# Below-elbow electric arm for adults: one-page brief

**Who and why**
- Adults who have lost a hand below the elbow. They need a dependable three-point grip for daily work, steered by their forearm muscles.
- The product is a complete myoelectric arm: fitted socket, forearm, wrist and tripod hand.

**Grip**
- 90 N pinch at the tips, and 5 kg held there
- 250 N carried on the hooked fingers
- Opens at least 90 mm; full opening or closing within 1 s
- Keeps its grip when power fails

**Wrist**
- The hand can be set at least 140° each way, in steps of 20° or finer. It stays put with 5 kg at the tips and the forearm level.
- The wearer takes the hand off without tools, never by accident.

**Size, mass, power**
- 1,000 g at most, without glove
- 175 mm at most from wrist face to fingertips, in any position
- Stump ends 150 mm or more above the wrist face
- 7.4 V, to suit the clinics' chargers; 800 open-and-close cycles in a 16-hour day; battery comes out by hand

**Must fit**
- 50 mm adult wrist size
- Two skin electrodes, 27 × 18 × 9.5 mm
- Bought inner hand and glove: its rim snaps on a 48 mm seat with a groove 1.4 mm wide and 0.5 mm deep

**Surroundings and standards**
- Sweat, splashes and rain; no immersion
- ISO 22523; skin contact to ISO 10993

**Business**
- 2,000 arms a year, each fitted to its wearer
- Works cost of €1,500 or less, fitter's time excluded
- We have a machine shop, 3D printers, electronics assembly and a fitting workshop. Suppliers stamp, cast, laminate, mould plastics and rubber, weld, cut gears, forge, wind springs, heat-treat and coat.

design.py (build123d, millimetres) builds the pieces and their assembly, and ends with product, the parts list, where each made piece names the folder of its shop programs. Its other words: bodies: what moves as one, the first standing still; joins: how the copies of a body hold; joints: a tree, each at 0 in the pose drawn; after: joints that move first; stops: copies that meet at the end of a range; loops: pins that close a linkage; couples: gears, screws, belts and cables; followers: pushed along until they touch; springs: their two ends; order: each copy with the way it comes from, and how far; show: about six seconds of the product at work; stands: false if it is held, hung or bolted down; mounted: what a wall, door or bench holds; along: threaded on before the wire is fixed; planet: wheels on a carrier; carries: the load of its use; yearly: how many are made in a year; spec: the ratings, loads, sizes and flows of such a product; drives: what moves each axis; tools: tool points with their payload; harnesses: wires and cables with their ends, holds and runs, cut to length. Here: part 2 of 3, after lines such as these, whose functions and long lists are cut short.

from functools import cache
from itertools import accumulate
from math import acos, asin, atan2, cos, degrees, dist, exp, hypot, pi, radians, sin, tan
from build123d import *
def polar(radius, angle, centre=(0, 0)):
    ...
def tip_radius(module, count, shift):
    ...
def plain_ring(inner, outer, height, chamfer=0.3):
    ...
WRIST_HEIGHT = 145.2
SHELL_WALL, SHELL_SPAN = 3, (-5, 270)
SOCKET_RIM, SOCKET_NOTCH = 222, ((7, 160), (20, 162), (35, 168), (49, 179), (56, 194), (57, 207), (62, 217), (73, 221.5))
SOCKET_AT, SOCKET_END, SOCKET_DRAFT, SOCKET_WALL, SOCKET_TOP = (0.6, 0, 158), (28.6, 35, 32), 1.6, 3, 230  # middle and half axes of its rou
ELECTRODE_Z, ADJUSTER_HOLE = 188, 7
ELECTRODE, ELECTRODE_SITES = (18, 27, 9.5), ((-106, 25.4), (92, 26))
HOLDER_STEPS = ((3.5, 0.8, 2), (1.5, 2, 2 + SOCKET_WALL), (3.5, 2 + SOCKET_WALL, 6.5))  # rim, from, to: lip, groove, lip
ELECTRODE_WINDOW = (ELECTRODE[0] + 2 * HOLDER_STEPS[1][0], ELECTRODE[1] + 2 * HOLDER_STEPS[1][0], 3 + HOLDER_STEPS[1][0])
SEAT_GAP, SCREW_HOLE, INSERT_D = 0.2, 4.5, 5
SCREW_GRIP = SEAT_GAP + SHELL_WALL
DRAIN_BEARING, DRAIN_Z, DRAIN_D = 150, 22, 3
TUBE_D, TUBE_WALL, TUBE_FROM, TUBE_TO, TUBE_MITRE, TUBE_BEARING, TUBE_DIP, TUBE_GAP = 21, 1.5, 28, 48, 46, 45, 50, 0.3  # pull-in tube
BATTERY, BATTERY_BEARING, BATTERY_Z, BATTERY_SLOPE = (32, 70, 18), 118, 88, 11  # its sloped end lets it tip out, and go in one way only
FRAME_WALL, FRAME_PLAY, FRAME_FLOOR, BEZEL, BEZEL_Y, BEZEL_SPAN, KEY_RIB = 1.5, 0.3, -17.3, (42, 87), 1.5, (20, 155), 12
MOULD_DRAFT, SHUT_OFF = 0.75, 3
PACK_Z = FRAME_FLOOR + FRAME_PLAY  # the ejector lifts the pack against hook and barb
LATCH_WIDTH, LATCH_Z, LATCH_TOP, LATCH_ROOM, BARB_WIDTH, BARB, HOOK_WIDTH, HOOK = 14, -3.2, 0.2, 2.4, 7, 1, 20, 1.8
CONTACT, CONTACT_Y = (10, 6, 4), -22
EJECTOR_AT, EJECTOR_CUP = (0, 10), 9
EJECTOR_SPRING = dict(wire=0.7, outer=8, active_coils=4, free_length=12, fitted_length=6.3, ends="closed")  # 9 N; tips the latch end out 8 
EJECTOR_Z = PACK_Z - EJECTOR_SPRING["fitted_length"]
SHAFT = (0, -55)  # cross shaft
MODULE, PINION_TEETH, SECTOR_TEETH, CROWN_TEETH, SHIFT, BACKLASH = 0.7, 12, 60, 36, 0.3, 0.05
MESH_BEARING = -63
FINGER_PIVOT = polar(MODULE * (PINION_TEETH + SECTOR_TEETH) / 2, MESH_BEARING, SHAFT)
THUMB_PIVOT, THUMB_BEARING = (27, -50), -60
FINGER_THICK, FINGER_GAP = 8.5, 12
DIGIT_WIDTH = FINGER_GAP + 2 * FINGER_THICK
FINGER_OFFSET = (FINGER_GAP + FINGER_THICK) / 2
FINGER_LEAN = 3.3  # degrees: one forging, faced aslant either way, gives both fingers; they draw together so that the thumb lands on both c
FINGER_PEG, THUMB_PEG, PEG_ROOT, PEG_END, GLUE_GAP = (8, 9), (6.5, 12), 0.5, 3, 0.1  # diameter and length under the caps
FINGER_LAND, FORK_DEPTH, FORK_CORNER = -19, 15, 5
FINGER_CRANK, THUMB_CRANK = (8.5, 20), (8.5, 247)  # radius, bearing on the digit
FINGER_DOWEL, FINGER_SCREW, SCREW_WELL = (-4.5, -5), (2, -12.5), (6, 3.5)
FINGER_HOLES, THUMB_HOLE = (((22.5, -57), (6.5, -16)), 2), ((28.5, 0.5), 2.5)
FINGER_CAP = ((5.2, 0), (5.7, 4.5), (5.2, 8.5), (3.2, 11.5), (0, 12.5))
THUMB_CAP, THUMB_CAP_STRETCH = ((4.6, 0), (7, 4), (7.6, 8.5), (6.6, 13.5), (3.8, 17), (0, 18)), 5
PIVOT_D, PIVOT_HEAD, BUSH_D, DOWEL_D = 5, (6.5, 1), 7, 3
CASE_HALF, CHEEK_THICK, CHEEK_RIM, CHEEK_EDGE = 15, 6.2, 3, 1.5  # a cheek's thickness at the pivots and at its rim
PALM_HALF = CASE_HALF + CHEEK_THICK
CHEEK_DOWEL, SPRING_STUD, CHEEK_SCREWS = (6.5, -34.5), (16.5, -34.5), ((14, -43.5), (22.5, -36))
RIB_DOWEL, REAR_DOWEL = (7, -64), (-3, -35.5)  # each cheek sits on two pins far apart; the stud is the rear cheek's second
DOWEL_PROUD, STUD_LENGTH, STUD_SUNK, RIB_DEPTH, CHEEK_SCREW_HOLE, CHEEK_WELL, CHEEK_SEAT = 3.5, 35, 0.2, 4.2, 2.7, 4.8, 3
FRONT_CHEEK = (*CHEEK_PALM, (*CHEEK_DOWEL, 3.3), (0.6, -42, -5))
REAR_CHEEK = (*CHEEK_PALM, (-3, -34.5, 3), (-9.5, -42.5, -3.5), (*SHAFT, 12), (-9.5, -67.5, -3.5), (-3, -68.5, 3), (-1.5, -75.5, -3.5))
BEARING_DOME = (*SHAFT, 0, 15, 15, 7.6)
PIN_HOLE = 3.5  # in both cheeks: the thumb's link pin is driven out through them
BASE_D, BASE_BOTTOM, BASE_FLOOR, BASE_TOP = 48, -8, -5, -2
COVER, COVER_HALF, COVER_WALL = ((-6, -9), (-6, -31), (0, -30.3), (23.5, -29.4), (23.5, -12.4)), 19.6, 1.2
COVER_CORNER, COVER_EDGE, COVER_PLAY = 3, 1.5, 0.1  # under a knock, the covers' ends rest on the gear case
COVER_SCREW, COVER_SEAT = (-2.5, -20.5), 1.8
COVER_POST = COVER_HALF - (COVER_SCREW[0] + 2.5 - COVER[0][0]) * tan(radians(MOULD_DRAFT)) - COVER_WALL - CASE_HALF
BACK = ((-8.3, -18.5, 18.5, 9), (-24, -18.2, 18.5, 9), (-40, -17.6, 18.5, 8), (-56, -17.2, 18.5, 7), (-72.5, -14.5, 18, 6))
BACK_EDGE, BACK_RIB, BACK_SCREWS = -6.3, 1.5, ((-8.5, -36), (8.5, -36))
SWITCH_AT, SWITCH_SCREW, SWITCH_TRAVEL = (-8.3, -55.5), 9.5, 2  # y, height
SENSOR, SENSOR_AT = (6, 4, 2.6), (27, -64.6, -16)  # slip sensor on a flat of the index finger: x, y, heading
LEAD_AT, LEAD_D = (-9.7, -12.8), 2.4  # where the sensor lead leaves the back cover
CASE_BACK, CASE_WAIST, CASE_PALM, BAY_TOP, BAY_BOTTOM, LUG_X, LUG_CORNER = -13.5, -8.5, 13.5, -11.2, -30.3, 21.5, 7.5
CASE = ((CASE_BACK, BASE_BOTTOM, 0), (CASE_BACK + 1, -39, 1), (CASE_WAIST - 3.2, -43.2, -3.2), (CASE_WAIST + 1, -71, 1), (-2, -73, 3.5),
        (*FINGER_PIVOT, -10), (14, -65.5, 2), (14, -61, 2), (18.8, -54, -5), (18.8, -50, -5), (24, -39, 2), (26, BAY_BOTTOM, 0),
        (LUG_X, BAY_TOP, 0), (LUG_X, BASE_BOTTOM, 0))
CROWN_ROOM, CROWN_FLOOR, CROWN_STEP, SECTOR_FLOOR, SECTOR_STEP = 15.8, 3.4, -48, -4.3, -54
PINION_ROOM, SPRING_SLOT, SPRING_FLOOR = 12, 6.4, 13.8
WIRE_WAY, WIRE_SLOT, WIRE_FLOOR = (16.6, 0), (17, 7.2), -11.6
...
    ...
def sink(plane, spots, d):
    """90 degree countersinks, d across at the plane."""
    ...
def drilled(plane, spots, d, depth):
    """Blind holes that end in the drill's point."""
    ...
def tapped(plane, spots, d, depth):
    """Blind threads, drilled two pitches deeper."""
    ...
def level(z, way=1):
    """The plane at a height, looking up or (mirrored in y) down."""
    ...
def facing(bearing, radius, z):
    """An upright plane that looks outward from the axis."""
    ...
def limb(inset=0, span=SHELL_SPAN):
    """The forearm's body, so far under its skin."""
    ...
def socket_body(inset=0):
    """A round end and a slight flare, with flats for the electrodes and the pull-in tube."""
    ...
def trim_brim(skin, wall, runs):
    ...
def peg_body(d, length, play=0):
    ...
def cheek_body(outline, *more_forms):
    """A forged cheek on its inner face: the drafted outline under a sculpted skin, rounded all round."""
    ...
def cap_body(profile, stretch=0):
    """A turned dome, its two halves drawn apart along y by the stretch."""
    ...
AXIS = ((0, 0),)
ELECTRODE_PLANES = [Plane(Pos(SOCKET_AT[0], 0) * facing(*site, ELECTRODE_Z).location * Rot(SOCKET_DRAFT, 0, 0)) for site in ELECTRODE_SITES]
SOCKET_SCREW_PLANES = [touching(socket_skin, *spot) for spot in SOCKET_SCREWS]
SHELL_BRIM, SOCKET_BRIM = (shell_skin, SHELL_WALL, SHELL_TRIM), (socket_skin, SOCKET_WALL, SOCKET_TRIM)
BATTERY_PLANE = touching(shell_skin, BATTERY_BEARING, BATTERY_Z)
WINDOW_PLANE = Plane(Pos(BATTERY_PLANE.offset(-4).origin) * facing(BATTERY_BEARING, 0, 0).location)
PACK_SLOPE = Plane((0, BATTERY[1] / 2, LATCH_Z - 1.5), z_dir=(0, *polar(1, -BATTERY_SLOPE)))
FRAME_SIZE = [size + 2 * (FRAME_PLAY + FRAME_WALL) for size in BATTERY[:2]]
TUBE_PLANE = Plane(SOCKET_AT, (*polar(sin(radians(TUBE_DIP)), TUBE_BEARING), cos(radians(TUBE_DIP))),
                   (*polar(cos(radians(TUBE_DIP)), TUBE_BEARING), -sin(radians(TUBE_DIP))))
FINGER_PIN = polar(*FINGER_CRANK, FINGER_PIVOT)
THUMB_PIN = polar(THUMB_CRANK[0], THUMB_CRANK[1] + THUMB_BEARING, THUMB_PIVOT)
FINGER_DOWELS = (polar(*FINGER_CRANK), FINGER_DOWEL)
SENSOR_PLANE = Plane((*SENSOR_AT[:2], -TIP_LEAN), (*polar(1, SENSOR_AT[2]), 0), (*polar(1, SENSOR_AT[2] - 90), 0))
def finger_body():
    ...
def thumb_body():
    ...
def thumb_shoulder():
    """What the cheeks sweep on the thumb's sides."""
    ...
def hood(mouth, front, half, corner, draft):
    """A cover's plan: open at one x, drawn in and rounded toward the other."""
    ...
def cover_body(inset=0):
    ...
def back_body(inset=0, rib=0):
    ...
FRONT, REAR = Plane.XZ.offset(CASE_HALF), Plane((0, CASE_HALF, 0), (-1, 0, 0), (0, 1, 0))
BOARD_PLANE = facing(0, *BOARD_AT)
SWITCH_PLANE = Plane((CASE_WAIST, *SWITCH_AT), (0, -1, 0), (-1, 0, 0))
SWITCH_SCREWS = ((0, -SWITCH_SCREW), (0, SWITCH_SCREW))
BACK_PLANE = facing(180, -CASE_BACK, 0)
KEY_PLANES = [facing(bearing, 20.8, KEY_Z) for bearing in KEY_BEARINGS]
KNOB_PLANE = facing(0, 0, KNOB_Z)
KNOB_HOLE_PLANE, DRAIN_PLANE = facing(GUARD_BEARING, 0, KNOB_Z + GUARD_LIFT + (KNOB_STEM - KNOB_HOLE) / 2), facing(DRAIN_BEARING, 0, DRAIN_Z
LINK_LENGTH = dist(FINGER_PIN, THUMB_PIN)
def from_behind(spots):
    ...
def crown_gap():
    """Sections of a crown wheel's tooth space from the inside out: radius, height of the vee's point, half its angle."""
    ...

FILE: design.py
def claw_flanks(side):
    """Where the flanks of the claw (side -1) or of the hub's window (1) meet, and half their angle; a tang lies flat on each."""
    half = TANG_ANGLE + side * TANG_PLAY
    return (-side * (LOCK_WIRE / 2 + 0.02) / sin(radians(half)), 0), half


def claw_sector(side):
    point, half = claw_flanks(side)
    return wrapped([(*point, 0), (*polar(14, -half, point), 0), (*polar(14, half, point), 0)])


def claw_outline():
    """The claw with the boss round the sun's pilot."""
    wedge = claw_sector(-1)
    with BuildSketch() as face:
        add(wedge)
        Circle(PILOT_BOSS_R)
        fillet(face.vertices().group_by(Axis.X)[0], CLAW_CORNER)
    return face.sketch


def hexagon(flats):
    with BuildSketch() as face:
        RegularPolygon(flats / 2, 6, major_radius=False)
    return face.sketch


def cut_hexagon(flats, start, end):
    with BuildSketch() as waste:
        Circle(flats)
        add(hexagon(flats), mode=Mode.SUBTRACT)
    slab(waste.sketch, start, end, Mode.SUBTRACT)


def key_notch():
    bore(Plane.XY, (KEY_AT,), KEY_D, 0, 10)


def square_end(size, start, end):
    with BuildSketch() as waste:
        Rectangle(2 * size, 2 * size)
        Rectangle(size, size, mode=Mode.SUBTRACT)
    slab(waste.sketch, start, end, Mode.SUBTRACT)


def cut_teeth(form, start, end):
    with BuildSketch() as spaces:
        Circle(tip_radius(*form[:3]) + 1)
        add(toothed(*form, 0.05, 2.3), mode=Mode.SUBTRACT)
    slab(spaces.sketch, start, end, Mode.SUBTRACT)


def turned(profile):
    with BuildPart() as piece:
        revolve(half_section(profile), Axis.Z)
    return piece.part


# ---------------------------------------------------------------- forearm
def frame_pocket():
    """The room of the pack, and that round the latch."""
    with BuildPart() as room:
        pad(Plane.XY, BATTERY[0] + 2 * FRAME_PLAY, BATTERY[1] + 2 * FRAME_PLAY, 1.5, FRAME_FLOOR, 4, taper=-MOULD_DRAFT)
        fillet(room.edges().group_by(Axis.Z)[0], 0.5)
        pad(Plane((0, FRAME_SIZE[1] / 2 + LATCH_ROOM - 4, 0)), LATCH_WIDTH + 2.4, 6.2, 0.5, FRAME_FLOOR, 4, taper=-SHUT_OFF)
    return room.part


def frame_windows():
    """The mould reaches through the floor to the undersides of hook and barb."""
    depth, wall = LATCH_Z - FRAME_FLOOR + FRAME_WALL, FRAME_SIZE[1] / 2 - FRAME_WALL + 0.3
    with BuildPart() as windows:
        for end, width in ((-1, HOOK_WIDTH), (1, BARB_WIDTH)):
            for drop in (0, depth):
                flare = drop * tan(radians(SHUT_OFF))
                with BuildSketch(level(LATCH_Z - drop)), Locations((0, end * (wall + drop * tan(radians(MOULD_DRAFT)) - 1.4 - flare))):
                    Rectangle(width + 0.4 + 2 * flare, 2.8 + 2 * flare)
            loft()
    return windows.part


def under_bezel(rise=0):
    return BATTERY_PLANE.location.inverse() * limb(-GLUE_GAP - rise, BEZEL_SPAN)


def battery_window():
    with BuildSketch() as window:
        RectangleRounded(FRAME_SIZE[0] + 1.6, FRAME_SIZE[1] + 2.4, 3.5)
        with Locations((0, FRAME_SIZE[1] / 2)):
            RectangleRounded(LATCH_WIDTH + 6, 2 * LATCH_ROOM + 1, 2.8)
    return window.sketch


def make_forearm_shell():
    window = battery_window()
    with BuildPart() as shell:
        add(limb())
        add(limb(SHELL_WALL), mode=Mode.SUBTRACT)
        trim_brim(*SHELL_BRIM)
        split(bisect_by=Plane.XY)
        bore(Plane.XY, AXIS, RING_SEAT[0], 0, RING_SEAT[1])
        for plane in ELECTRODE_PLANES:
            bore(plane, AXIS, ADJUSTER_HOLE, 0, 25)
        for plane in SOCKET_SCREW_PLANES:  # screws, release knob, drain, pull-in tube and battery lie on the far side
            bore(plane, AXIS, SCREW_HOLE, -1, SCREW_GRIP + 1)
        bore(KNOB_HOLE_PLANE, AXIS, KNOB_HOLE, 20, 35)
        bore(DRAIN_PLANE, AXIS, DRAIN_D, 20, 35)
        bore(TUBE_PLANE, AXIS, TUBE_D + 0.2, TUBE_FROM, TUBE_TO + TUBE_D)
        extrude(WINDOW_PLANE * window, 10, both=True, mode=Mode.SUBTRACT)
    return shell.part


def make_inner_socket():
    with BuildPart() as socket:
        add(socket_body())
        add(socket_body(SOCKET_WALL), mode=Mode.SUBTRACT)
        split(bisect_by=level(SOCKET_RIM, -1))
        trim_brim(*SOCKET_BRIM)
        bore(TUBE_PLANE, AXIS, TUBE_D - 2 * TUBE_WALL, 0, TUBE_FROM)
        for plane in ELECTRODE_PLANES:
            pad(plane, *ELECTRODE_WINDOW, -2, 8, Mode.SUBTRACT)
        for plane in SOCKET_SCREW_PLANES:
            bore(plane, AXIS, INSERT_D, -SOCKET_WALL - 1, 1)
    return socket.part


def make_electrode_holder():
    with BuildPart() as holder:
        for rim, start, end in HOLDER_STEPS:
            pad(Plane.XY, ELECTRODE[0] + 2 * rim, ELECTRODE[1] + 2 * rim, 3 + rim, start, end)
        pad(Plane.XY, ELECTRODE[0] - 0.4, ELECTRODE[1] - 0.4, 2.8, 0, ELECTRODE[2], Mode.SUBTRACT)
    return holder.part


def make_pull_in_tube():
    with BuildPart() as tube:
        rod(Plane.XY, AXIS, TUBE_D, TUBE_FROM, TUBE_TO + TUBE_D)
        bore(Plane.XY, AXIS, TUBE_D - 2 * TUBE_WALL, TUBE_FROM, TUBE_TO + TUBE_D)
        split(bisect_by=Plane((0, 0, TUBE_TO), z_dir=(tan(radians(TUBE_MITRE)), 0, 1)), keep=Keep.BOTTOM)
    return tube.part


def make_battery_frame():
    inner, hook, barb = FRAME_SIZE[1] / 2 - FRAME_WALL, HOOK - BATTERY[1] / 2, BATTERY[1] / 2 - BARB
    with BuildPart() as frame:
        pad(Plane((0, BEZEL_Y, 0)), *BEZEL, 8, -14, 4)
        add(under_bezel(), mode=Mode.SUBTRACT)
        with BuildPart() as box:
            pad(Plane.XY, *FRAME_SIZE, 3, FRAME_FLOOR - FRAME_WALL, 4, taper=-MOULD_DRAFT)
            fillet(box.edges().group_by(Axis.Z)[0], 1)
        add(under_bezel(FRAME_WALL), mode=Mode.INTERSECT)
        add(frame_pocket(), mode=Mode.SUBTRACT)
        with BuildPart():  # two ribs key the pack's sloped end
            for x in (-KEY_RIB, KEY_RIB):
                pad(Plane((x, inner - 2, 0)), 1.4, 5.6, 0, FRAME_FLOOR, LATCH_Z - 0.5, taper=MOULD_DRAFT)
            split(bisect_by=PACK_SLOPE.offset(FRAME_PLAY))
        with BuildSketch(Plane.YZ):  # fixed hook at the wrist end
            Polygon((-inner - 0.5, LATCH_Z), (hook, LATCH_Z), (hook, LATCH_Z + 1.5), (-inner - 0.5, LATCH_Z + 2.6), align=None)
        extrude(amount=HOOK_WIDTH / 2, both=True)
        # The latch lies below bezel and pack, where no sleeve catches it; a fingernail pushes it 1.4 toward the elbow.
        pad(Plane((0, inner + FRAME_WALL / 2, 0)), LATCH_WIDTH, FRAME_WALL, 0, FRAME_FLOOR, LATCH_TOP, taper=0.55)
        with BuildSketch(Plane.YZ):
            Polygon((inner + 0.5, LATCH_Z), (inner + 0.5, LATCH_Z + 2.8), (barb, LATCH_Z + 0.5), (barb, LATCH_Z), align=None)
        extrude(amount=BARB_WIDTH / 2, both=True)
        add(frame_windows(), mode=Mode.SUBTRACT)
        for d, start, mode in ((EJECTOR_CUP + 2 * FRAME_WALL, EJECTOR_Z - FRAME_WALL, Mode.ADD), (EJECTOR_CUP, EJECTOR_Z, Mode.SUBTRACT)):
            with BuildSketch(level(start)), Locations(EJECTOR_AT):
                Circle(d / 2)
            extrude(amount=FRAME_FLOOR - start, taper=-MOULD_DRAFT, mode=mode)
        rod(Plane.XY, (EJECTOR_AT,), EJECTOR_SPRING["outer"] - 2 * EJECTOR_SPRING["wire"] - 0.3, EJECTOR_Z, EJECTOR_Z + 1.5)  # the end coil is glued round it
        pad(Plane((0, CONTACT_Y, 0)), CONTACT[0] + 0.2, CONTACT[1] + 0.2, 0, FRAME_FLOOR - FRAME_WALL, FRAME_FLOOR, Mode.SUBTRACT)
    return frame.part


# ---------------------------------------------------------------- wrist
def make_wrist_ring():
    with BuildPart() as ring:
        revolve(half_section(WRIST_RING), Axis.Z)
        for bearing in KEY_BEARINGS:  # slots for the plug holder's keys
            pad(facing(bearing, 0, RING_TOP), KEY_SLOT, 2 * (RING_TOP - RING_SHOULDER), 0, 18, 25, Mode.SUBTRACT)
    return ring.part


def make_coupling_insert():
    with BuildPart() as insert:
        revolve(half_section(COUPLING_INSERT), Axis.Z)
        bore(Plane.XY, FLUTES, FLUTE_D, 0, BALL_Z)
        for plane in KEY_PLANES:
            bore(plane, AXIS, KEY_HOLE, -3, 0)
    return insert.part


def make_retaining_ring():
    outside, inside, thick, gap = RETAINER
    with BuildPart() as ring:
        with BuildSketch():
            Circle(outside / 2)
            Circle(inside / 2, mode=Mode.SUBTRACT)
            with Locations((0, outside / 2)):
                Rectangle(gap, 8, mode=Mode.SUBTRACT)
            with Locations(*PLIER_HOLES):
                Circle(PLIER_HOLE / 2, mode=Mode.SUBTRACT)
        extrude(amount=thick)
    return ring.part


def make_plug_holder():
    with BuildPart() as holder:
        revolve(half_section(PLUG_HOLDER), Axis.Z)
        for spots, d in ((DETENTS, BALL_D), ((GUARD_AT,), GUARD_D)):
            bore(Plane.XY, spots, d + BALL_PLAY, HOLDER_Z, DETENT_SEAT)
        pad(facing(GUARD_BEARING, 0, DETENT_SEAT), KNOB_SLOT, 2 * (DETENT_SEAT - KNOB_Z) + KNOB_SLOT, 0, GUARD_ORBIT, HOLDER_R + 1, Mode.SUBTRACT)
        tapped(level(DETENT_SEAT), CAP_SCREWS, 2, CAP_TAP)
        for plane in KEY_PLANES:
            drilled(plane, AXIS, *KEY_SEAT)
    return holder.part


def make_detent_cap():
    with BuildPart() as cap:
        revolve(half_section(DETENT_CAP), Axis.Z)
        bore(Plane.XY, WRIST_BOARD_SCREWS, 2, DETENT_SEAT, HOLDER_TOP)
        bore(Plane.XY, CAP_SCREWS, 2.2, DETENT_SEAT, HOLDER_TOP)
        sink(level(HOLDER_TOP), CAP_SCREWS, CAP_SINK)
        bore(Plane.XY, (GUARD_AT,), GUARD_D + 2 * GUARD_PLAY, DETENT_SEAT, GUARD_SEAT)
    return cap.part


def make_guard_bolt():
    with BuildPart() as bolt:
        revolve(half_section(GUARD_BOLT), Axis.Z)
        bore(KNOB_PLANE, AXIS, KNOB_THREAD[0], -GUARD_D, GUARD_D)
        drilled(KNOB_PLANE.offset(GUARD_D / 2), AXIS, *KNOB_MOUTH)
    return bolt.part


def make_release_knob():
    return turned(RELEASE_KNOB)


def coil(wire, outer, fitted_length, **_):
    with BuildPart() as spring:
        rod(Plane.XY, AXIS, outer, 0, fitted_length)
        bore(Plane.XY, AXIS, outer - 2 * wire, 0, fitted_length)
    return spring.part


def make_detent_spring():
    return coil(**DETENT_SPRING)


def make_guard_spring():
    return coil(**GUARD_SPRING)


def make_ejector_spring():
    return coil(**EJECTOR_SPRING)


def make_hand_coupling():
    half = DOG_SLOT / 2
    with BuildPart() as coupling:
        revolve(half_section(HAND_COUPLING), Axis.Z)
        bore(Plane.XY, BALL_SPOTS, BALL_POCKET, BASE_FLOOR, POCKET_END)  # each opens 3.3 wide in the wall, which keeps its ball
        bore(Plane.XY, COUPLING_SCREWS, 2.5, BASE_FLOOR, BASE_TOP)
        bore(Plane.XY, (SOCKET_PEG,), PEG_HOLE, CAGE_CEILING, CAGE_TOP)
        with BuildSketch(Plane.YZ):
            side = ((half, DOG_SLOT_FLOOR), (half, CAGE_TOP - DOG_LEAD), (half + DOG_LEAD, CAGE_TOP))
            Polygon(*side, *((-y, z) for y, z in side[::-1]), align=None)
        extrude(amount=CAGE_R + 1, both=True, mode=Mode.SUBTRACT)
    return coupling.part


def make_ball_race():
    return turned(BALL_RACE)


def guard_groove():
    with BuildSketch() as groove:
        with BuildLine(mode=Mode.PRIVATE):
            path = CenterArc((0, 0), GUARD_ORBIT, *GUARD_GROOVE)
        SlotArc(path, GUARD_NOSE + 2 * GUARD_PLAY)
    return groove.sketch


def make_notch_ring():
    with BuildPart() as notch:
        with BuildSketch(facing(0, NOTCH_FROM, RIM_TOP)):
            Polygon((0, 0), (0, -NOTCH_DEPTH), (NOTCH_DEPTH, 0), align=None)
        revolve(axis=Axis((NOTCH_FROM, 0, 0), (0, 0, 1)), revolution_arc=180)
        extrude(notch.faces().filter_by(Plane.YZ), RIM_R - NOTCH_FROM + 1, dir=(1, 0, 0))
    with BuildPart() as ring:
        revolve(half_section(NOTCH_RING), Axis.Z)
        with BuildSketch(level(DOG_END)):  # leaves the two dogs
            Circle(RIM_R)
            Rectangle(3 * RIM_R, DOG_WIDTH, mode=Mode.SUBTRACT)
        extrude(amount=LIP_TOP - DOG_END, mode=Mode.SUBTRACT)
        with PolarLocations(0, NOTCHES):
            add(notch.part, mode=Mode.SUBTRACT)
        slab(guard_groove(), GUARD_FLOOR, RIM_TOP, Mode.SUBTRACT)
    return ring.part


def make_base_plate():
    with BuildPart() as plate:
        revolve(half_section(BASE_PLATE), Axis.Z)
        bore(Plane.XY, CASE_SCREWS, 3.2, BASE_BOTTOM, BASE_FLOOR)
        sink(level(BASE_FLOOR), CASE_SCREWS, 6.8)
        bore(Plane.XY, COUPLING_SCREWS, 2.7, BASE_BOTTOM, BASE_FLOOR)
        sink(level(BASE_BOTTOM, -1), COUPLING_SCREWS, 5.6)
        with BuildSketch(level(BASE_BOTTOM)), Locations(BASE_WAY):
            SlotOverall(*BASE_SLOT, rotation=90)
        extrude(amount=BASE_FLOOR - BASE_BOTTOM, mode=Mode.SUBTRACT)
    return plate.part


def make_wrist_board():
    with BuildPart() as board:
        rod(Plane.XY, AXIS, WRIST_BOARD[0], 0, WRIST_BOARD[1])
        bore(Plane.XY, WRIST_BOARD_SCREWS, 2.2, 0, WRIST_BOARD[1])
        bore(Plane.XY, PLUG_PINS, 1, 0, WRIST_BOARD[1])
    return board.part


# ---------------------------------------------------------------- drive
def case_bay():
    """The rooms of board, plug and thumb spring, which open toward the palm."""
    with BuildPart() as bay:
        pad(facing(0, CASE_PALM, (BAY_TOP + BAY_BOTTOM) / 2), 40, BAY_TOP - BAY_BOTTOM, 0, 0, 30)
        pad(Plane((BOARD_AT[0], *PLUG_ROOM_AT), (0, 1, 0), (1, 0, 0)), *PLUG_ROOM, 0, 30)
        pad(facing(0, SPRING_FLOOR, (BAY_BOTTOM + SECTOR_STEP) / 2), SPRING_SLOT, BAY_BOTTOM - SECTOR_STEP, 0, 0, 30)
    return bay.part


def wire_way():
    with BuildPart() as way:
        with BuildSketch(level(WIRE_FLOOR)), Locations(WIRE_WAY):
            SlotOverall(*WIRE_SLOT, rotation=90)
        extrude(amount=30)
    return way.part


def case_casting():
    """The gear case without its bores and holes."""
    with BuildPart() as case:
        extrude(wrapped(CASE, Plane.XZ), CASE_HALF, both=True)
        add([case_bay(), wire_way()], mode=Mode.SUBTRACT)
        with BuildSketch(level(BAY_TOP)):  # rounds the lug
            Rectangle(2 * LUG_X, 4 * CASE_HALF, align=(Align.MIN, Align.CENTER))
            RectangleRounded(2 * LUG_X, 2 * CASE_HALF, LUG_CORNER, mode=Mode.SUBTRACT)
        extrude(amount=BASE_BOTTOM - BAY_TOP, mode=Mode.SUBTRACT)
        rod(BOARD_PLANE, BOARD_SCREWS, POST_D, CASE_PALM - BOARD_AT[0], 0)
        rod(REAR, from_behind((COVER_SCREW,)), POST_D, 0, COVER_POST)
        bore(Plane.XZ, (SHAFT,), 2 * CROWN_ROOM, -CROWN_FLOOR, -CASE_HALF)
        for step, floor in ((CROWN_STEP, CROWN_FLOOR), (SECTOR_STEP, SECTOR_FLOOR)):  # the links and the sector swing below the steps
            pad(Plane((0, 0, step - 15), (1, 0, 0), (0, 1, 0)), 40, 30, 0, floor, CASE_HALF, Mode.SUBTRACT)
        bore(Plane.XZ, (SHAFT,), PINION_ROOM, -CROWN_FLOOR, -SECTOR_FLOOR)
    return case.part

def stop_recess():
    with BuildPart() as recess:
        extrude(wrapped(STOP_ROOM, Plane.XZ), -STOP_FLOOR, dir=(0, -1, 0))
        fillet(recess.edges().group_by(Axis.Y)[0], STOP_FILLET)
    return recess.part


def make_gear_case():
    with BuildPart() as case:
        add(case_casting())
        tapped(BOARD_PLANE, BOARD_SCREWS, 2, BOARD_TAP)
        for d, floor in CASE_BORES:
            bore(Plane.XY, AXIS, d, floor, BASE_BOTTOM)
        sink(level(BASE_BOTTOM), AXIS, STACK_D + 0.8)
        bore(Plane.XY, AXIS, NOSE_SEAT, SHAFT[1], BUSH_FLOOR)
        drilled(level(BASE_BOTTOM), (KEY_AT,), KEY_D, KEY_DEPTH)
        tapped(level(BASE_BOTTOM), CASE_SCREWS, 3, BASE_TAP)
        add(stop_recess(), mode=Mode.SUBTRACT)
        bore(Plane.XZ, (SHAFT,), NEEDLE_SEAT, 0, -FRONT_BEARING_Y)
        for plane, seen, dowel in ((FRONT, list, CHEEK_DOWEL), (REAR, from_behind, REAR_DOWEL)):
            tapped(plane, seen(CHEEK_SCREWS), 2.5, CHEEK_TAP)
            drilled(plane, seen((dowel,)), PIN_SEAT, DOWEL_DEPTH)
        bore(Plane.XZ, (RIB_DOWEL,), PIN_SEAT, 0, CASE_HALF)
        bore(Plane.XZ, (SPRING_STUD,), PIN_SEAT, -CASE_HALF, CASE_HALF)
        tapped(REAR.offset(COVER_POST), from_behind((COVER_SCREW,)), 2, COVER_TAP)
        tapped(SWITCH_PLANE, SWITCH_SCREWS, 2, SWITCH_TAP)
        tapped(BACK_PLANE, BACK_SCREWS, 2, COVER_TAP)
    return case.part


def make_motor_flange():
    with BuildPart() as flange:
        revolve(half_section(MOTOR_FLANGE), Axis.Z)
        key_notch()
        bore(Plane.XY, MOTOR_SCREWS, 2.2, 0, MOTOR_Z - FLANGE_Z)
        bore(Plane.XY, RING_LUGS, RING_LUG_HOLE, 0, MOTOR_Z - FLANGE_Z)
        sink(level(0, -1), [(x, -y) for x, y in MOTOR_SCREWS], 4.5)
    return flange.part


def make_friction_ring():
    with BuildPart() as ring:
        revolve(half_section(FRICTION_RING), Axis.Z)
        with BuildSketch(level(TRACK_WIDTH)):  # leaves two lugs, which stand with play in the motor flange
            Circle(STACK_R)
            Rectangle(3 * STACK_R, RING_LUG[0], mode=Mode.SUBTRACT)
        extrude(amount=RING_LUG[1], mode=Mode.SUBTRACT)
    return ring.part


def make_ring_spacer():
    with BuildPart() as spacer:
        revolve(half_section(RING_SPACER), Axis.Z)
        key_notch()
    return spacer.part


def make_roller():
    return turned(ROLLER)


def make_roller_carrier():
    point, half = claw_flanks(-1)
    with BuildPart() as carrier:
        revolve(half_section(ROLLER_CARRIER), Axis.Z)
        with BuildSketch():  # leaves the claw that winds the lock spring tighter
            Circle(10)
            add(claw_outline(), mode=Mode.SUBTRACT)
        extrude(amount=CLAW_HEIGHT, dir=(0, 0, -1), mode=Mode.SUBTRACT)
        for side in (1, -1):  # lead-ins, which find the way between the tangs
            with BuildSketch(Plane(Pos(*point) * facing(side * half, 0, -CLAW_HEIGHT).location)):
                Polygon((-side * CLAW_LEAD, 0), (side * CLAW_LEAD, 0), (side * CLAW_LEAD, 2 * CLAW_LEAD), align=None)
            extrude(amount=CLAW_R + 1, dir=(*polar(1, side * half), 0), mode=Mode.SUBTRACT)
        bore(Plane.XY, ROLLER_SEATS, PIN_SEAT, 0, 3)
    return carrier.part


def make_lock_drum():
    with BuildPart() as drum:
        revolve(half_section(LOCK_DRUM), Axis.Z)
        key_notch()
    return drum.part


LOCK_COIL = DRUM_R - LOCK_WIRE / 2
LOCK_RISE = LOCK_PITCH * (LOCK_TURNS + (2 * TANG_ANGLE - 2 * degrees(asin(TANG_BEND / (LOCK_COIL - TANG_BEND)))) / 360)


def make_lock_spring():
    with BuildPart() as spring:
        with BuildSketch(Plane.XZ), Locations((LOCK_COIL, LOCK_RISE / 2)):  # the close coils are drawn as a ring
            SlotCenterToCenter(LOCK_RISE, LOCK_WIRE, rotation=90)
        revolve(axis=Axis.Z)
        for bearing, z in ((-TANG_ANGLE, 0.02), (TANG_ANGLE, LOCK_RISE - 0.02)):
            rod(facing(bearing, 0, z), AXIS, LOCK_WIRE, TANG_END, LOCK_COIL)
    return spring.part


def make_lock_hub():
    with BuildPart() as hub:
        revolve(half_section(LOCK_HUB), Axis.Z)
        slab(claw_sector(1), HUB_FLOOR, HUB_FLOOR + CLAW_HEIGHT, Mode.SUBTRACT)
        slab(toothed(*SPLINE_FORM), 0, HUB_FLOOR, Mode.SUBTRACT)
    return hub.part


def make_sun_gear():
    with BuildPart() as sun:
        revolve(half_section(SUN_GEAR), Axis.Z)
        cut_teeth((FINE_MODULE, SUN_TEETH, FINE_SHIFT, FINE_BACKLASH), 0, SUN_LENGTH)
    return sun.part


def make_planet_gear():
    with BuildPart() as planet:
        slab(toothed(FINE_MODULE, PLANET_TEETH, -FINE_SHIFT, FINE_BACKLASH), 0, PLANET_FACE)
        bore(Plane.XY, AXIS, WHEEL_BORE, 0, PLANET_FACE)
    return planet.part


def make_ring_gear():
    with BuildPart() as ring:
        revolve(half_section(RING_BLANK), Axis.Z)
        slab(toothed(*RING_FORM), 0, DRUM_Z - RING_Z, Mode.SUBTRACT)
        key_notch()
    return ring.part


def make_output_carrier():
    with BuildPart() as carrier:
        revolve(half_section(OUTPUT_CARRIER), Axis.Z)
        pad(Plane.XY, SQUARE_HOLE, SQUARE_HOLE, 0, 0, 4, Mode.SUBTRACT)
        bore(Plane.XY, [polar(PLANET_ORBIT, turn) for turn in THIRDS], PIN_SEAT, 0, 4)
    return carrier.part


def make_crown_pinion():
    with BuildPart() as pinion:
        revolve(half_section(CROWN_PINION), Axis.Z)
        cut_teeth((MODULE, PINION_TEETH, SHIFT, BACKLASH), PINION_FOOT, PINION_FACE)
        square_end(*PINION_SQUARE)
    return pinion.part


def make_nose_bush():
    return turned(NOSE_BUSH)


def make_crown_wheel():
    with BuildPart() as space:
        for radius, point, angle in crown_gap():
            depth = point - CROWN_FACE + 0.05
            with BuildSketch(facing(0, radius, point)) as vee:
                Polygon((0, 0), (-depth * tan(radians(angle)), -depth), (depth * tan(radians(angle)), -depth), align=None)
                fillet(vee.vertices().sort_by(Axis.Y)[-1], CROWN_ROOT)
        loft(ruled=True)
    with BuildPart() as wheel:
        revolve(half_section(CROWN_WHEEL), Axis.Z)
        with PolarLocations(0, CROWN_TEETH):
            add(space.part, mode=Mode.SUBTRACT)
    return wheel.part


def make_cross_shaft():
    with BuildPart() as shaft:
        revolve(half_section(CROSS_SHAFT), Axis.Z)
        cut_teeth((MODULE, PINION_TEETH, SHIFT, BACKLASH), SHAFT_TEETH[0], REAR_BEARING_Y)
    return shaft.part


def make_clutch_hub():
    with BuildPart() as hub:
        revolve(half_section(CLUTCH_HUB), Axis.Z)
        cut_hexagon(CLUTCH_HEX, HEX_FROM, HEX_TO)
        slab(toothed(*CLUTCH_FORM), SHAFT_TEETH[1], THREAD_TO, Mode.SUBTRACT)
    return hub.part


def make_clutch_plate():
    outside, inside, thick = CLUTCH_PLATE
    with BuildPart() as plate:
        rod(Plane.XY, AXIS, outside, 0, thick)
        bore(Plane.XY, AXIS, inside, 0, thick)
    return plate.part


def make_pressure_plate():  # keyed to the hub, so that no slip reaches springs or nut
    with BuildPart() as plate:
        rod(Plane.XY, AXIS, CLUTCH_PLATE[0], 0, PRESSURE_THICK)
        slab(hexagon(CLUTCH_HEX + HEX_PLAY), 0, PRESSURE_THICK, Mode.SUBTRACT)
    return plate.part


def make_clutch_nut():
    flats, thick = CLUTCH_NUT
    with BuildPart() as nut:
        revolve(half_section(NUT_BLANK), Axis.Z)
        cut_hexagon(flats, 0, thick)
    return nut.part


# ---------------------------------------------------------------- frame and digits, drawn in the side view with z toward the front
def cheek_holes(side, *dowels):
    """Pivot, dowel, punch and screw holes of a cheek whose inner face is z = 0."""
    outside = side * (CHEEK_THICK + 2)
    for spots, d in (((FINGER_PIVOT, THUMB_PIVOT), PIVOT_D), (dowels, DOWEL_D + 0.02), ((THUMB_PIN,), PIN_HOLE), (CHEEK_SCREWS, CHEEK_SCREW_HOLE)):
        bore(Plane.XY, spots, d, 0, outside)
    bore(Plane.XY, CHEEK_SCREWS, CHEEK_WELL, side * CHEEK_SEAT, outside)


def make_front_cheek():
    with BuildPart() as cheek:
        add(cheek_body(FRONT_CHEEK))
        cheek_holes(1, CHEEK_DOWEL)
        bore(Plane.XY, (FINGER_PIVOT, THUMB_PIVOT), PIVOT_HEAD[0], CHEEK_THICK - PIVOT_HEAD[1], CHEEK_THICK + 2)
        drilled(Plane((*RIB_DOWEL, 0), z_dir=(0, 0, -1)), AXIS, DOWEL_D + 0.02, RIB_DEPTH)  # its second dowel stands under the back rib
    return cheek.part


def make_rear_cheek():  # carries the cross shaft's rear bearing and covers the crown wheel
    with BuildPart() as cheek:
        add(cheek_body(REAR_CHEEK, BEARING_DOME).mirror(Plane.XY))
        split(bisect_by=level(-CHEEK_THICK))  # lands for the pivots' clips
        rod(Plane.XY, (SHAFT,), BOSS_D, 0, REAR_SEAT + REAR_BEARING[1])
        bore(Plane.XY, (SHAFT,), REAR_BEARING_SEAT, REAR_SEAT, REAR_SEAT + REAR_BEARING[1])
        chamfer(cheek.edges().group_by(Axis.Z)[-1].sort_by(SortBy.LENGTH)[0], 0.3)
        bore(Plane.XY, (SHAFT,), RELIEF_D, REAR_SEAT - RELIEF, REAR_SEAT)
        cheek_holes(-1, REAR_DOWEL, SPRING_STUD)
    return cheek.part


def machined_finger(side, screw_hole):
    """side: the way that its outer face looks along z."""
    add(Rot(side * FINGER_LEAN, 0, 0) * finger_body())
    for way in (1, -1):
        pad(Plane((0, 0, 0), (1, 0, 0), (0, 0, way)), 30, -2 * FINGER_LAND, 0, FINGER_THICK / 2, FINGER_THICK, Mode.SUBTRACT)
    for spots, d in ((AXIS, BUSH_D), (FINGER_DOWELS, PIN_SEAT), ((FINGER_SCREW,), screw_hole), FINGER_HOLES):
        bore(Plane.XY, spots, d, -FINGER_THICK, FINGER_THICK)


def make_index_finger():
    with BuildPart() as finger:
        machined_finger(1, 3.2)
        bore(Plane.XY, (FINGER_SCREW,), SCREW_WELL[0], FINGER_THICK / 2 - SCREW_WELL[1], FINGER_THICK)
        pad(SENSOR_PLANE, 16, 12, 0, 0, 4, Mode.SUBTRACT)
    return finger.part


def make_middle_finger():  # stands behind the index finger
    with BuildPart() as finger:
        machined_finger(-1, 3)
    return finger.part


def make_thumb():
    with BuildPart() as thumb:
        add(thumb_body())
        for start, end in ((DIGIT_WIDTH / 2, PALM_HALF), (-PALM_HALF, -DIGIT_WIDTH / 2)):
            slab(thumb_shoulder(), start, end, Mode.SUBTRACT)
        for spot, d in (((0, 0), BUSH_D), (polar(*THUMB_CRANK), PIN_SEAT), THUMB_HOLE):
            bore(Plane.XY, (spot,), d, -DIGIT_WIDTH, DIGIT_WIDTH)
        pad(Plane((FORK_DEPTH - 15, 0, 0), (1, 0, 0), (0, 1, 0)), 30, FINGER_GAP, FORK_CORNER, -15, 15, Mode.SUBTRACT)  # fork
    return thumb.part


def sector_blank():
    with BuildSketch() as face:
        Circle(tip_radius(MODULE, SECTOR_TEETH, -SHIFT))
        add(wrapped(SECTOR), mode=Mode.INTERSECT)
    return face.sketch


def make_sector_gear():
    with BuildPart() as sector:
        slab(sector_blank(), -SECTOR_FACE / 2, SECTOR_FACE / 2)
        cut_teeth((MODULE, SECTOR_TEETH, -SHIFT, BACKLASH), -SECTOR_FACE, SECTOR_FACE)
        slab(wrapped(SECTOR_BOSS), -FINGER_GAP / 2, FINGER_GAP / 2)
        for spots, d in ((AXIS, SECTOR_HOLE), (FINGER_DOWELS, DOWEL_D), ((FINGER_SCREW,), 3.2), ((STOP_AT,), STOP_SEAT)):
            bore(Plane.XY, spots, d, -FINGER_GAP, FINGER_GAP)
    return sector.part


def link_outline(hollow=30):
    return wrapped(((0, 0, LINK_EYE), (LINK_LENGTH / 2, -hollow - LINK_WAIST / 2, -hollow), (LINK_LENGTH, 0, LINK_EYE),
                    (LINK_LENGTH / 2, hollow + LINK_WAIST / 2, -hollow)))


def make_thumb_link():
    with BuildPart() as link:
        slab(link_outline(), 0, LINK_THICK)
        bore(Plane.XY, ((0, 0), (LINK_LENGTH, 0)), LINK_HOLE, 0, LINK_THICK)
    return link.part


def make_thumb_spring():  # coils and hooks are drawn as one tube, with an eye for each pin
    with BuildPart() as spring:
        add(coil(**THUMB_SPRING))
        bore(Plane.XZ, ((0, HOOK_REACH), (0, THUMB_SPRING["fitted_length"] - HOOK_REACH)), DOWEL_D, -3, 3)
    return spring.part


def make_finger_pivot():
    return turned(PIVOT_PIN)


def make_thumb_pivot():
    return turned(PIVOT_PIN)


def make_pivot_bush():
    return turned(PIVOT_BUSH)


def make_finger_cap():
    with BuildPart() as cap:
        add(cap_body(FINGER_CAP))
        add(peg_body(*FINGER_PEG, GLUE_GAP), mode=Mode.SUBTRACT)
        sink(level(0, -1), AXIS, FINGER_PEG[0] + 2 * PEG_ROOT)
    return cap.part


def make_thumb_cap():
    with BuildPart() as cap:
        add(cap_body(THUMB_CAP, THUMB_CAP_STRETCH))
        add(peg_body(*THUMB_PEG, GLUE_GAP), mode=Mode.SUBTRACT)
        sink(level(0, -1), AXIS, THUMB_PEG[0] + 2 * PEG_ROOT)
    return cap.part


# ---------------------------------------------------------------- covers and controller
def make_board_cover():
    mouth, bottom = COVER[1]
    with BuildPart() as cover:
        add(cover_body())
        add(cover_body(COVER_WALL), mode=Mode.SUBTRACT)
        slab(hood(mouth, CASE_PALM + COVER_PLAY, CASE_HALF + 0.35, 0.2, MOULD_DRAFT), bottom, 0, Mode.SUBTRACT)
        slab(hood(0, WIRE_WAY[0] + 4.5, 10.3, 2, MOULD_DRAFT), -15, 0, Mode.SUBTRACT)  # wire way
        bore(REAR, from_behind((COVER_SCREW,)), 2.4, 0, COVER_HALF)
    return cover.part


def make_back_cover():
    top, bottom = BACK[0][0], BACK[-1][0]
    with BuildPart() as cover:
        add(back_body())
        add(back_body(COVER_WALL, BACK_RIB), mode=Mode.SUBTRACT)
        for front, half, z in ((CASE_BACK, CASE_HALF, top - 3), (CASE_WAIST, CASE_HALF, bottom), (-11.4, SECTOR_FACE / 2 + 0.8, bottom)):
            slab(hood(BACK_EDGE, front - COVER_PLAY, half + 0.4, 0.2, 2), z, z + 3, Mode.SUBTRACT)  # its ends straddle gear case and sector
        slab(Pos(0, LEAD_AT[1]) * hood(BACK_EDGE, LEAD_AT[0] - LEAD_D / 2, LEAD_D / 2 + 0.1, 1.1, 2), bottom, bottom + 3, Mode.SUBTRACT)  # grips the sensor lead
        with BuildSketch(BACK_PLANE), Locations(*BACK_SCREWS):
            Circle(3.3)
        extrude(amount=3.4, taper=-SHUT_OFF)
        bore(BACK_PLANE, BACK_SCREWS, 2.4, 0, 6)
        bore(BACK_PLANE, BACK_SCREWS, 4.4, COVER_SEAT, 6)
        pad(Plane(SWITCH_PLANE.location * Pos(0, SWITCH_TRAVEL / 2)), 4, 5 + SWITCH_TRAVEL, 0.5, 5, 12, Mode.SUBTRACT)
        bore(REAR, from_behind((SHAFT,)), 26.2, -2.2, 5)  # clears the rear cheek
    return cover.part


def make_board_insulator():
    with BuildPart() as film:
        pad(Plane.XY, *INSULATOR[:2], 1, 0, INSULATOR[2])
    return film.part


def make_controller_board():
    with BuildPart() as board:
        pad(Plane.XY, *BOARD_SIZE[:2], 0, 0, BOARD_SIZE[2])
        bore(Plane.XY, BOARD_SCREWS, 2.2, 0, BOARD_SIZE[2])
    return board.part


# ---------------------------------------------------------------- bought units and standard parts
def make_motor():
    with BuildPart() as motor:
        rod(Plane.XY, AXIS, MOTOR_D, 0, MOTOR_LENGTH)
        chamfer(motor.edges().filter_by(GeomType.CIRCLE), 0.4)
        rod(Plane.XY, AXIS, 7, -1, 0)
        pad(Plane((5, 0, MOTOR_LENGTH)), 4, 5, 0.5, 0, 2)
        bore(Plane.XY, AXIS, MOTOR_SHAFT_D + 0.04, -1, MOTOR_LENGTH - 2)
        bore(Plane.XY, MOTOR_SCREWS, 2, 0, 3)
    return motor.part


def make_motor_shaft():
    return turned(((0, -7.5), (MOTOR_SHAFT_D / 2, -7.5, 0.3), (MOTOR_SHAFT_D / 2, MOTOR_LENGTH - 2.1), (0, MOTOR_LENGTH - 2.1)))


def make_electrode():
    with BuildPart() as electrode:
        pad(Plane.XY, *ELECTRODE[:2], 3, 0.6, ELECTRODE[2])
        fillet(electrode.edges().group_by(Axis.Z)[-1], 1)
        for y in (-9, 0, 9):  # skin contacts
            pad(Plane((0, y, 0)), 13, 5, 1.5, 0, 0.6)
        bore(Plane.XY, AXIS, 6, ELECTRODE[2] - 0.4, ELECTRODE[2])  # gain adjuster
        pad(Plane.XY, 4, 0.8, 0, ELECTRODE[2] - 1.2, ELECTRODE[2], Mode.SUBTRACT)
    return electrode.part


def make_battery():
    with BuildPart() as pack:
        pad(Plane.XY, *BATTERY[:2], 1.5, PACK_Z, PACK_Z + BATTERY[2] + 1)
        rod(Plane.XZ, ((0, PACK_Z + BATTERY[2] - 33),), 66, -40, 40, Mode.INTERSECT)
        split(bisect_by=PACK_SLOPE, keep=Keep.BOTTOM)
        for end, width, ledge in ((-1, BATTERY[0] + 2, HOOK + 1.2), (1, LATCH_WIDTH + 2, BARB + 1)):
            pad(Plane((0, end * BATTERY[1] / 2, 0)), width, 2 * ledge, 0, LATCH_Z, 3, Mode.SUBTRACT)
    return pack.part


def make_battery_contact():
    with BuildPart() as block:
        pad(Plane.XY, *CONTACT[:2], 0, -CONTACT[2], FRAME_PLAY)
        pad(Plane.XY, CONTACT[0] + 5, CONTACT[1], 0, -FRAME_WALL - 1, -FRAME_WALL)
    return block.part


def make_coaxial_socket():
    with BuildPart() as socket:
        revolve(half_section(((0, 0), (2.4, 0), (2.4, 3.7), (7.5, 3.7), (7.5, 4.7), (6, 4.7), (6, 17.5, 0.5), (3, 17.5, 0.5), (3, 8.5), (0, 8.5))), Axis.Z)
        pad(Plane((0, SOCKET_PEG[1] - 1, 0)), 4, 6, 1.5, 3.7, 4.7)
        rod(Plane.XY, (SOCKET_PEG,), PEG_HOLE - 0.6, 4.7, 7.5)
    return socket.part


def make_coaxial_plug():
    flange, thick = PLUG_FLANGE
    with BuildPart() as plug:
        revolve(half_section(((0, 25.5), (2.98, 25.5, 0.6), (2.98, PLUG_NECK), (PLUG_R, PLUG_NECK, 0.3), (PLUG_R, HOLDER_TOP), (0, HOLDER_TOP))), Axis.Z)
        rod(Plane.XY, AXIS, 2 * flange, DETENT_SEAT, DETENT_SEAT + thick)
        rod(Plane.XY, PLUG_PINS, 0.8, HOLDER_TOP, HOLDER_TOP + 2.6)
    return plug.part


def make_switch():
    with BuildPart() as switch:
        pad(Plane.XY, 5.6, 2 * SWITCH_SCREW + 4.5, 1, 0, 0.8)
        pad(Plane.XY, 5.6, 11.5, 0, 0, 6.2)
        pad(Plane((4, 0, 0)), 2.6, 3, 0, 0.8, 4)  # terminals
        pad(Plane((0, SWITCH_TRAVEL / 2, 0)), 3.1, 4 + SWITCH_TRAVEL, 0, 2, 7, Mode.SUBTRACT)
        bore(Plane.XY, SWITCH_SCREWS, 2.2, 0, 0.8)
    return switch.part


def make_switch_slider():
    with BuildPart() as slider:
        pad(Plane.XY, 3, 4, 0, 2, 13)
        fillet(slider.edges().group_by(Axis.Z)[-1], 1)
    return slider.part


def make_tip_sensor():
    with BuildPart() as sensor:
        pad(Plane.XY, *SENSOR[:2], 0.8, 0, SENSOR[2])
        fillet(sensor.edges().group_by(Axis.Z)[-1], 0.6)
    return sensor.part


def make_disc_spring():
    outside, inside, thick, cone = DISC_SPRING
    underside = ((inside / 2, cone), (inside / 2 + 0.9, cone), (outside / 2 - 0.6, 0), (outside / 2, 0))
    return turned((*underside, *((r, z + thick) for r, z in underside[::-1])))


def make_wave_washer():  # presses the gear stack against the base plate; drawn as the ring that its waves fill
    outside, inside, height = WAVE_WASHER
    return turned(plain_ring(inside / 2, outside / 2, height, 0.1))


def make_bearing_inner(outside, width):
    return turned(plain_ring(2.5, 0.27 * outside + 0.3, width, 0.15))


def make_bearing_outer(outside, width):
    rim, land, shield = outside / 2, 0.41 * outside, 0.27 * outside + 0.32
    return turned(((land, 0), (rim, 0, 0.15), (rim, width, 0.15), (land, width), (land, width - 0.3), (shield, width - 0.3), (shield, 0.3), (land, 0.3)))


def make_needle_bearing():  # cup and needles are drawn as one ring
    inside, outside, width = NEEDLE_BEARING
    return turned(plain_ring(inside / 2 + 0.015, outside / 2, width, 0.4))


def screw(d, length, head, key):
    """A screw under a head's half section, with a hexagon socket."""
    with BuildPart() as piece:
        revolve(half_section(((0, -length), (d / 2, -length, 0.12 * d), *head, (0, head[-1][1]))), Axis.Z)
        with BuildSketch(level(head[-1][1])):
            RegularPolygon(key / 2, 6, major_radius=False)
        extrude(amount=-0.4 * d, mode=Mode.SUBTRACT)
    return piece.part


def make_cap_screw(d, length):
    head, key = {2: (1.9, 1.5), 2.5: (2.25, 2), 3: (2.75, 2.5)}[d]
    return screw(d, length, ((d / 2, 0), (head, 0), (head, d, 0.1 * d)), key)


def make_sunk_screw(d, length):
    return screw(d, length, ((d / 2, -0.62 * d), (1.12 * d, 0)), {2: 1.3, 2.5: 1.5, 3: 2}[d])


def make_socket_screw():
    return screw(4, 6, ((2, 0), (3.8, 0), (3.8, 0.3), (3.45, 0.9), (1.55, 2.2)), 2.5)


def make_socket_insert():
    return turned(((2, -SOCKET_WALL), (INSERT_D / 2, -SOCKET_WALL), (INSERT_D / 2, 0), (2, 0)))


def make_dowel(d, length):
    return turned(((0, 0), (d / 2, 0, d / 10), (d / 2, length, d / 10), (0, length)))


def make_ball(d):
    with BuildPart() as ball:
        Sphere(d / 2)
    return ball.part


def make_pivot_clip():
    with BuildPart() as clip:
        with BuildSketch():
            Circle(3.5)
            Circle(1.6, mode=Mode.SUBTRACT)
            with Locations((2.5, 0)):
                Rectangle(5, 2.7, mode=Mode.SUBTRACT)
        extrude(amount=0.6)
    return clip.part


# ---------------------------------------------------------------- assembly
WRIST = Pos(0, 0, WRIST_HEIGHT)
SIDE = WRIST * Rot(90, 0, 0)
CROSS = WRIST * Pos(SHAFT[0], 0, SHAFT[1]) * Rot(-90, 0, 0)
SHAFT_TURN = Rot(0, 0, -MESH_BEARING)  # a pinion tooth stands in a space of the sector
AT_FINGERS = SIDE * Pos(*FINGER_PIVOT)
AT_THUMB = SIDE * Pos(*THUMB_PIVOT) * Rot(0, 0, THUMB_BEARING)
AT_SENSOR = AT_FINGERS * Pos(0, 0, FINGER_OFFSET) * SENSOR_PLANE.location
AT_BATTERY = WRIST * BATTERY_PLANE.location
AT_CONTACT = AT_BATTERY * Pos(0, CONTACT_Y, FRAME_FLOOR)
AT_EJECTOR = AT_BATTERY * Pos(*EJECTOR_AT, EJECTOR_Z)
FLIP = Rot(180, 0, 0)
FACES = (Pos(), FLIP)
AT_DOWELS = (Pos(*CHEEK_DOWEL), Pos(*REAR_DOWEL) * FLIP, Pos(*RIB_DOWEL))

SPRING_WAY = (Vector(THUMB_PIN) - Vector(SPRING_STUD)).normalized()
AT_SPRING = SIDE * Plane(Vector(SPRING_STUD) - SPRING_WAY * HOOK_REACH, Vector(0, 0, 1).cross(SPRING_WAY), SPRING_WAY).location
LINK_BEARING = degrees(atan2(THUMB_PIN[1] - FINGER_PIN[1], THUMB_PIN[0] - FINGER_PIN[0]))
PLANETS = [polar(PLANET_ORBIT, turn) for turn in THIRDS]
CARRIER_TURN = 2 * TANG_PLAY  # as the motor leaves it: the claw holds one tang against the hub, and all the play lies at the other
ROLLERS = [polar(ROLLER_ORBIT, bearing + CARRIER_TURN) for bearing in ROLLER_BEARINGS]
PLANET_Z, HUB_Z, ROLLER_CARRIER_Z = RING_Z + 0.2, DRUM_Z + 0.1, FRICTION_Z + 0.05
ROLLER_Z = ROLLER_CARRIER_Z + 2.45
AT_GUARD = WRIST * Rot(0, 0, GUARD_BEARING) * Pos(GUARD_ORBIT, 0)

if __name__ == "__main__":
    electrode, electrode_holder, socket_screw, socket_insert = make_electrode(), make_electrode_holder(), make_socket_screw(), make_socket_insert()
    detent_spring, holder_key = make_detent_spring(), make_dowel(*HOLDER_KEY)
    ball, roller, planet = make_ball(BALL_D), make_roller(), make_planet_gear()
    clutch_plate, disc_spring, link, pivot_bush = make_clutch_plate(), make_disc_spring(), make_thumb_link(), make_pivot_bush()
    pivot_clip, finger_cap, wheel_pin, long_pin, cheek_dowel = make_pivot_clip(), make_finger_cap(), make_dowel(3, 6), make_dowel(3, 28), make_dowel(3, 8)
    m2x4, m2x5, m2x6, detent_screw = make_cap_screw(2, 4), make_cap_screw(2, 5), make_cap_screw(2, 6), make_sunk_screw(2, 10)
    motor_screw, coupling_screw, base_screw, cheek_screw = make_sunk_screw(2, 5), make_sunk_screw(2.5, 6), make_sunk_screw(3, 8), make_cap_screw(2.5, 8)
    assembly = Compound(children=[
        WRIST * make_forearm_shell(),  # Forearm shell-1
        WRIST * make_inner_socket(),  # Inner socket-1
        *[WRIST * plane.location * electrode_holder for plane in ELECTRODE_PLANES],  # Electrode holder
        *[WRIST * plane.location * electrode for plane in ELECTRODE_PLANES],  # Electrode
        *[WRIST * plane.location * socket_insert for plane in SOCKET_SCREW_PLANES],  # Socket insert
        *[WRIST * plane.offset(SCREW_GRIP).location * socket_screw for plane in SOCKET_SCREW_PLANES],  # Socket screw
        WRIST * TUBE_PLANE.location * make_pull_in_tube(),  # Pull-in tube-1
        AT_BATTERY * make_battery_frame(),  # Battery frame-1
        AT_BATTERY * make_battery(),  # Battery-1
        AT_CONTACT * make_battery_contact(),  # Battery contact-1
        AT_EJECTOR * make_ejector_spring(),  # Ejector spring-1
        WRIST * make_wrist_ring(),  # Wrist ring-1
        WRIST * make_coupling_insert(),  # Coupling insert-1
        WRIST * Pos(0, 0, RETAINER_Z) * make_retaining_ring(),  # Retaining ring-1
        WRIST * make_plug_holder(),  # Plug holder-1
        *[WRIST * plane.offset(-HOLDER_KEY[1]).location * holder_key for plane in KEY_PLANES],  # Holder key
        *[WRIST * Pos(*spot, DETENT_Z) * ball for spot in DETENTS],  # Detent ball
        *[WRIST * Pos(*spot, DETENT_SEAT - DETENT_SPRING["fitted_length"]) * detent_spring for spot in DETENTS],  # Detent spring
        AT_GUARD * make_guard_bolt(),  # Guard bolt-1
        AT_GUARD * KNOB_PLANE.location * make_release_knob(),  # Release knob-1
        AT_GUARD * Pos(0, 0, GUARD_TOP) * make_guard_spring(),  # Guard spring-1
        WRIST * make_detent_cap(),  # Detent cap-1
        *[WRIST * Pos(*spot, HOLDER_TOP - 0.2) * detent_screw for spot in CAP_SCREWS],  # Detent screw
        WRIST * Pos(0, 0, HOLDER_TOP) * make_wrist_board(),  # Wrist board-1
        WRIST * make_coaxial_plug(),  # Coaxial plug-1
        *[WRIST * Pos(*spot, HOLDER_TOP + WRIST_BOARD[1]) * m2x6 for spot in WRIST_BOARD_SCREWS],  # Wrist board screw
        WRIST * make_hand_coupling(),  # Hand coupling-1
        WRIST * make_notch_ring(),  # Notch ring-1
        WRIST * Pos(0, 0, MOTOR_END) * make_coaxial_socket(),  # Coaxial socket-1
        *[WRIST * Pos(*spot, BALL_Z) * ball for spot in BALL_SPOTS],  # Wrist ball
        WRIST * make_ball_race(),  # Ball race-1
        WRIST * make_base_plate(),  # Base plate-1
        *[WRIST * Pos(*spot, BASE_BOTTOM) * FLIP * coupling_screw for spot in COUPLING_SCREWS],  # Coupling screw
        *[WRIST * Pos(*spot, BASE_FLOOR - 0.04) * base_screw for spot in CASE_SCREWS],  # Base screw
        WRIST * make_gear_case(),  # Gear case-1
        WRIST * Pos(*KEY_AT, BASE_BOTTOM - KEY_DEPTH) * make_dowel(2.5, 20),  # Stack key-1
        WRIST * Pos(0, 0, MOTOR_Z) * make_motor(),  # Motor-1
        WRIST * Pos(0, 0, MOTOR_Z) * make_motor_shaft(),  # Motor shaft-1
        WRIST * Pos(0, 0, FLANGE_Z) * make_motor_flange(),  # Motor flange-1
        *[WRIST * Pos(*spot, FLANGE_Z) * FLIP * motor_screw for spot in MOTOR_SCREWS],  # Motor screw
        WRIST * Pos(0, 0, TRACK_Z) * Rot(0, 0, RING_LUG_BEARING) * make_friction_ring(),  # Friction ring-1
        WRIST * Pos(0, 0, FRICTION_Z) * make_ring_spacer(),  # Ring spacer-1
        *[WRIST * Pos(*spot, ROLLER_Z) * roller for spot in ROLLERS],  # Roller
        WRIST * Pos(0, 0, ROLLER_CARRIER_Z) * Rot(0, 0, CARRIER_TURN) * make_roller_carrier(),  # Roller carrier-1
        *[WRIST * Pos(*spot, ROLLER_CARRIER_Z) * wheel_pin for spot in ROLLERS],  # Roller pin
        WRIST * Pos(0, 0, DRUM_Z) * make_lock_drum(),  # Lock drum-1
        WRIST * Pos(0, 0, HUB_Z + COIL_SEAT + LOCK_WIRE / 2) * Rot(0, 0, TANG_PLAY) * make_lock_spring(),  # Lock spring-1
        WRIST * Pos(0, 0, HUB_Z) * make_lock_hub(),  # Lock hub-1
        WRIST * Pos(0, 0, PLANET_Z) * make_sun_gear(),  # Sun gear-1
        *[WRIST * Rot(0, 0, turn) * Pos(PLANET_ORBIT, 0, PLANET_Z) * Rot(0, 0, turn * SUN_TEETH / PLANET_TEETH) * planet for turn in THIRDS],  # Planet gear
        WRIST * Pos(0, 0, RING_Z) * make_ring_gear(),  # Ring gear-1
        WRIST * Pos(0, 0, RING_Z - WAVE_WASHER[2]) * make_wave_washer(),  # Wave washer-1
        WRIST * Pos(0, 0, CARRIER_Z) * make_output_carrier(),  # Output carrier-1
        *[WRIST * Pos(*spot, CARRIER_Z + 0.4) * wheel_pin for spot in PLANETS],  # Planet pin
        WRIST * Pos(0, 0, PINION_Z) * make_crown_pinion(),  # Crown pinion-1
        WRIST * Pos(0, 0, BUSH_FLOOR) * make_nose_bush(),  # Nose bush-1
        WRIST * Pos(0, 0, BEARING_Z) * make_bearing_inner(13, BEARING_WIDTH),  # Bearing inner-1
        WRIST * Pos(0, 0, BEARING_Z) * make_bearing_outer(13, BEARING_WIDTH),  # Bearing outer-1
        CROSS * Pos(0, 0, FRONT_BEARING_Y) * make_needle_bearing(),  # Needle bearing-1
        CROSS * Pos(0, 0, REAR_BEARING_Y) * make_bearing_inner(*REAR_BEARING),  # Rear bearing inner-1
        CROSS * Pos(0, 0, REAR_BEARING_Y) * make_bearing_outer(*REAR_BEARING),  # Rear bearing outer-1
        CROSS * SHAFT_TURN * make_cross_shaft(),  # Cross shaft-1
        CROSS * SHAFT_TURN * make_clutch_hub(),  # Clutch hub-1
        CROSS * make_crown_wheel(),  # Crown wheel-1
        *[CROSS * Pos(0, 0, y) * clutch_plate for y in (FLANGE_Y, CROWN_BACK)],  # Clutch plate
        CROSS * SHAFT_TURN * Pos(0, 0, PRESSURE_Y) * make_pressure_plate(),  # Pressure plate-1
        *[CROSS * Pos(0, 0, DISC_Y + k * DISC_SPRING[2]) * disc_spring for k in range(DISCS)],  # Disc spring
        CROSS * Pos(0, 0, NUT_Y) * make_clutch_nut(),  # Clutch nut-1
        SIDE * Pos(0, 0, CASE_HALF) * make_front_cheek(),  # Front cheek-1
        SIDE * Pos(0, 0, -CASE_HALF) * make_rear_cheek(),  # Rear cheek-1
        *[SIDE * Pos(*spot) * face * Pos(0, 0, CASE_HALF + CHEEK_SEAT) * cheek_screw for face in FACES for spot in CHEEK_SCREWS],  # Cheek screw
        *[SIDE * place * Pos(0, 0, CASE_HALF + DOWEL_PROUD - 8) * cheek_dowel for place in AT_DOWELS],  # Cheek dowel
        SIDE * Pos(*SPRING_STUD, CASE_HALF - STUD_SUNK - STUD_LENGTH) * make_dowel(DOWEL_D, STUD_LENGTH),  # Spring stud-1
        AT_FINGERS * make_sector_gear(),  # Sector gear-1
        AT_FINGERS * Pos(*STOP_AT, -STOP_END - STOP_PIN[1]) * make_dowel(*STOP_PIN),  # Stop pin-1
        AT_FINGERS * Pos(0, 0, FINGER_OFFSET) * make_index_finger(),  # Index finger-1
        AT_FINGERS * Pos(0, 0, -FINGER_OFFSET) * make_middle_finger(),  # Middle finger-1
        *[AT_FINGERS * Pos(*spot, -14) * long_pin for spot in FINGER_DOWELS],  # Finger pin
        AT_FINGERS * Pos(*FINGER_SCREW, DIGIT_WIDTH / 2 - SCREW_WELL[1]) * make_cap_screw(3, 25),  # Finger screw-1
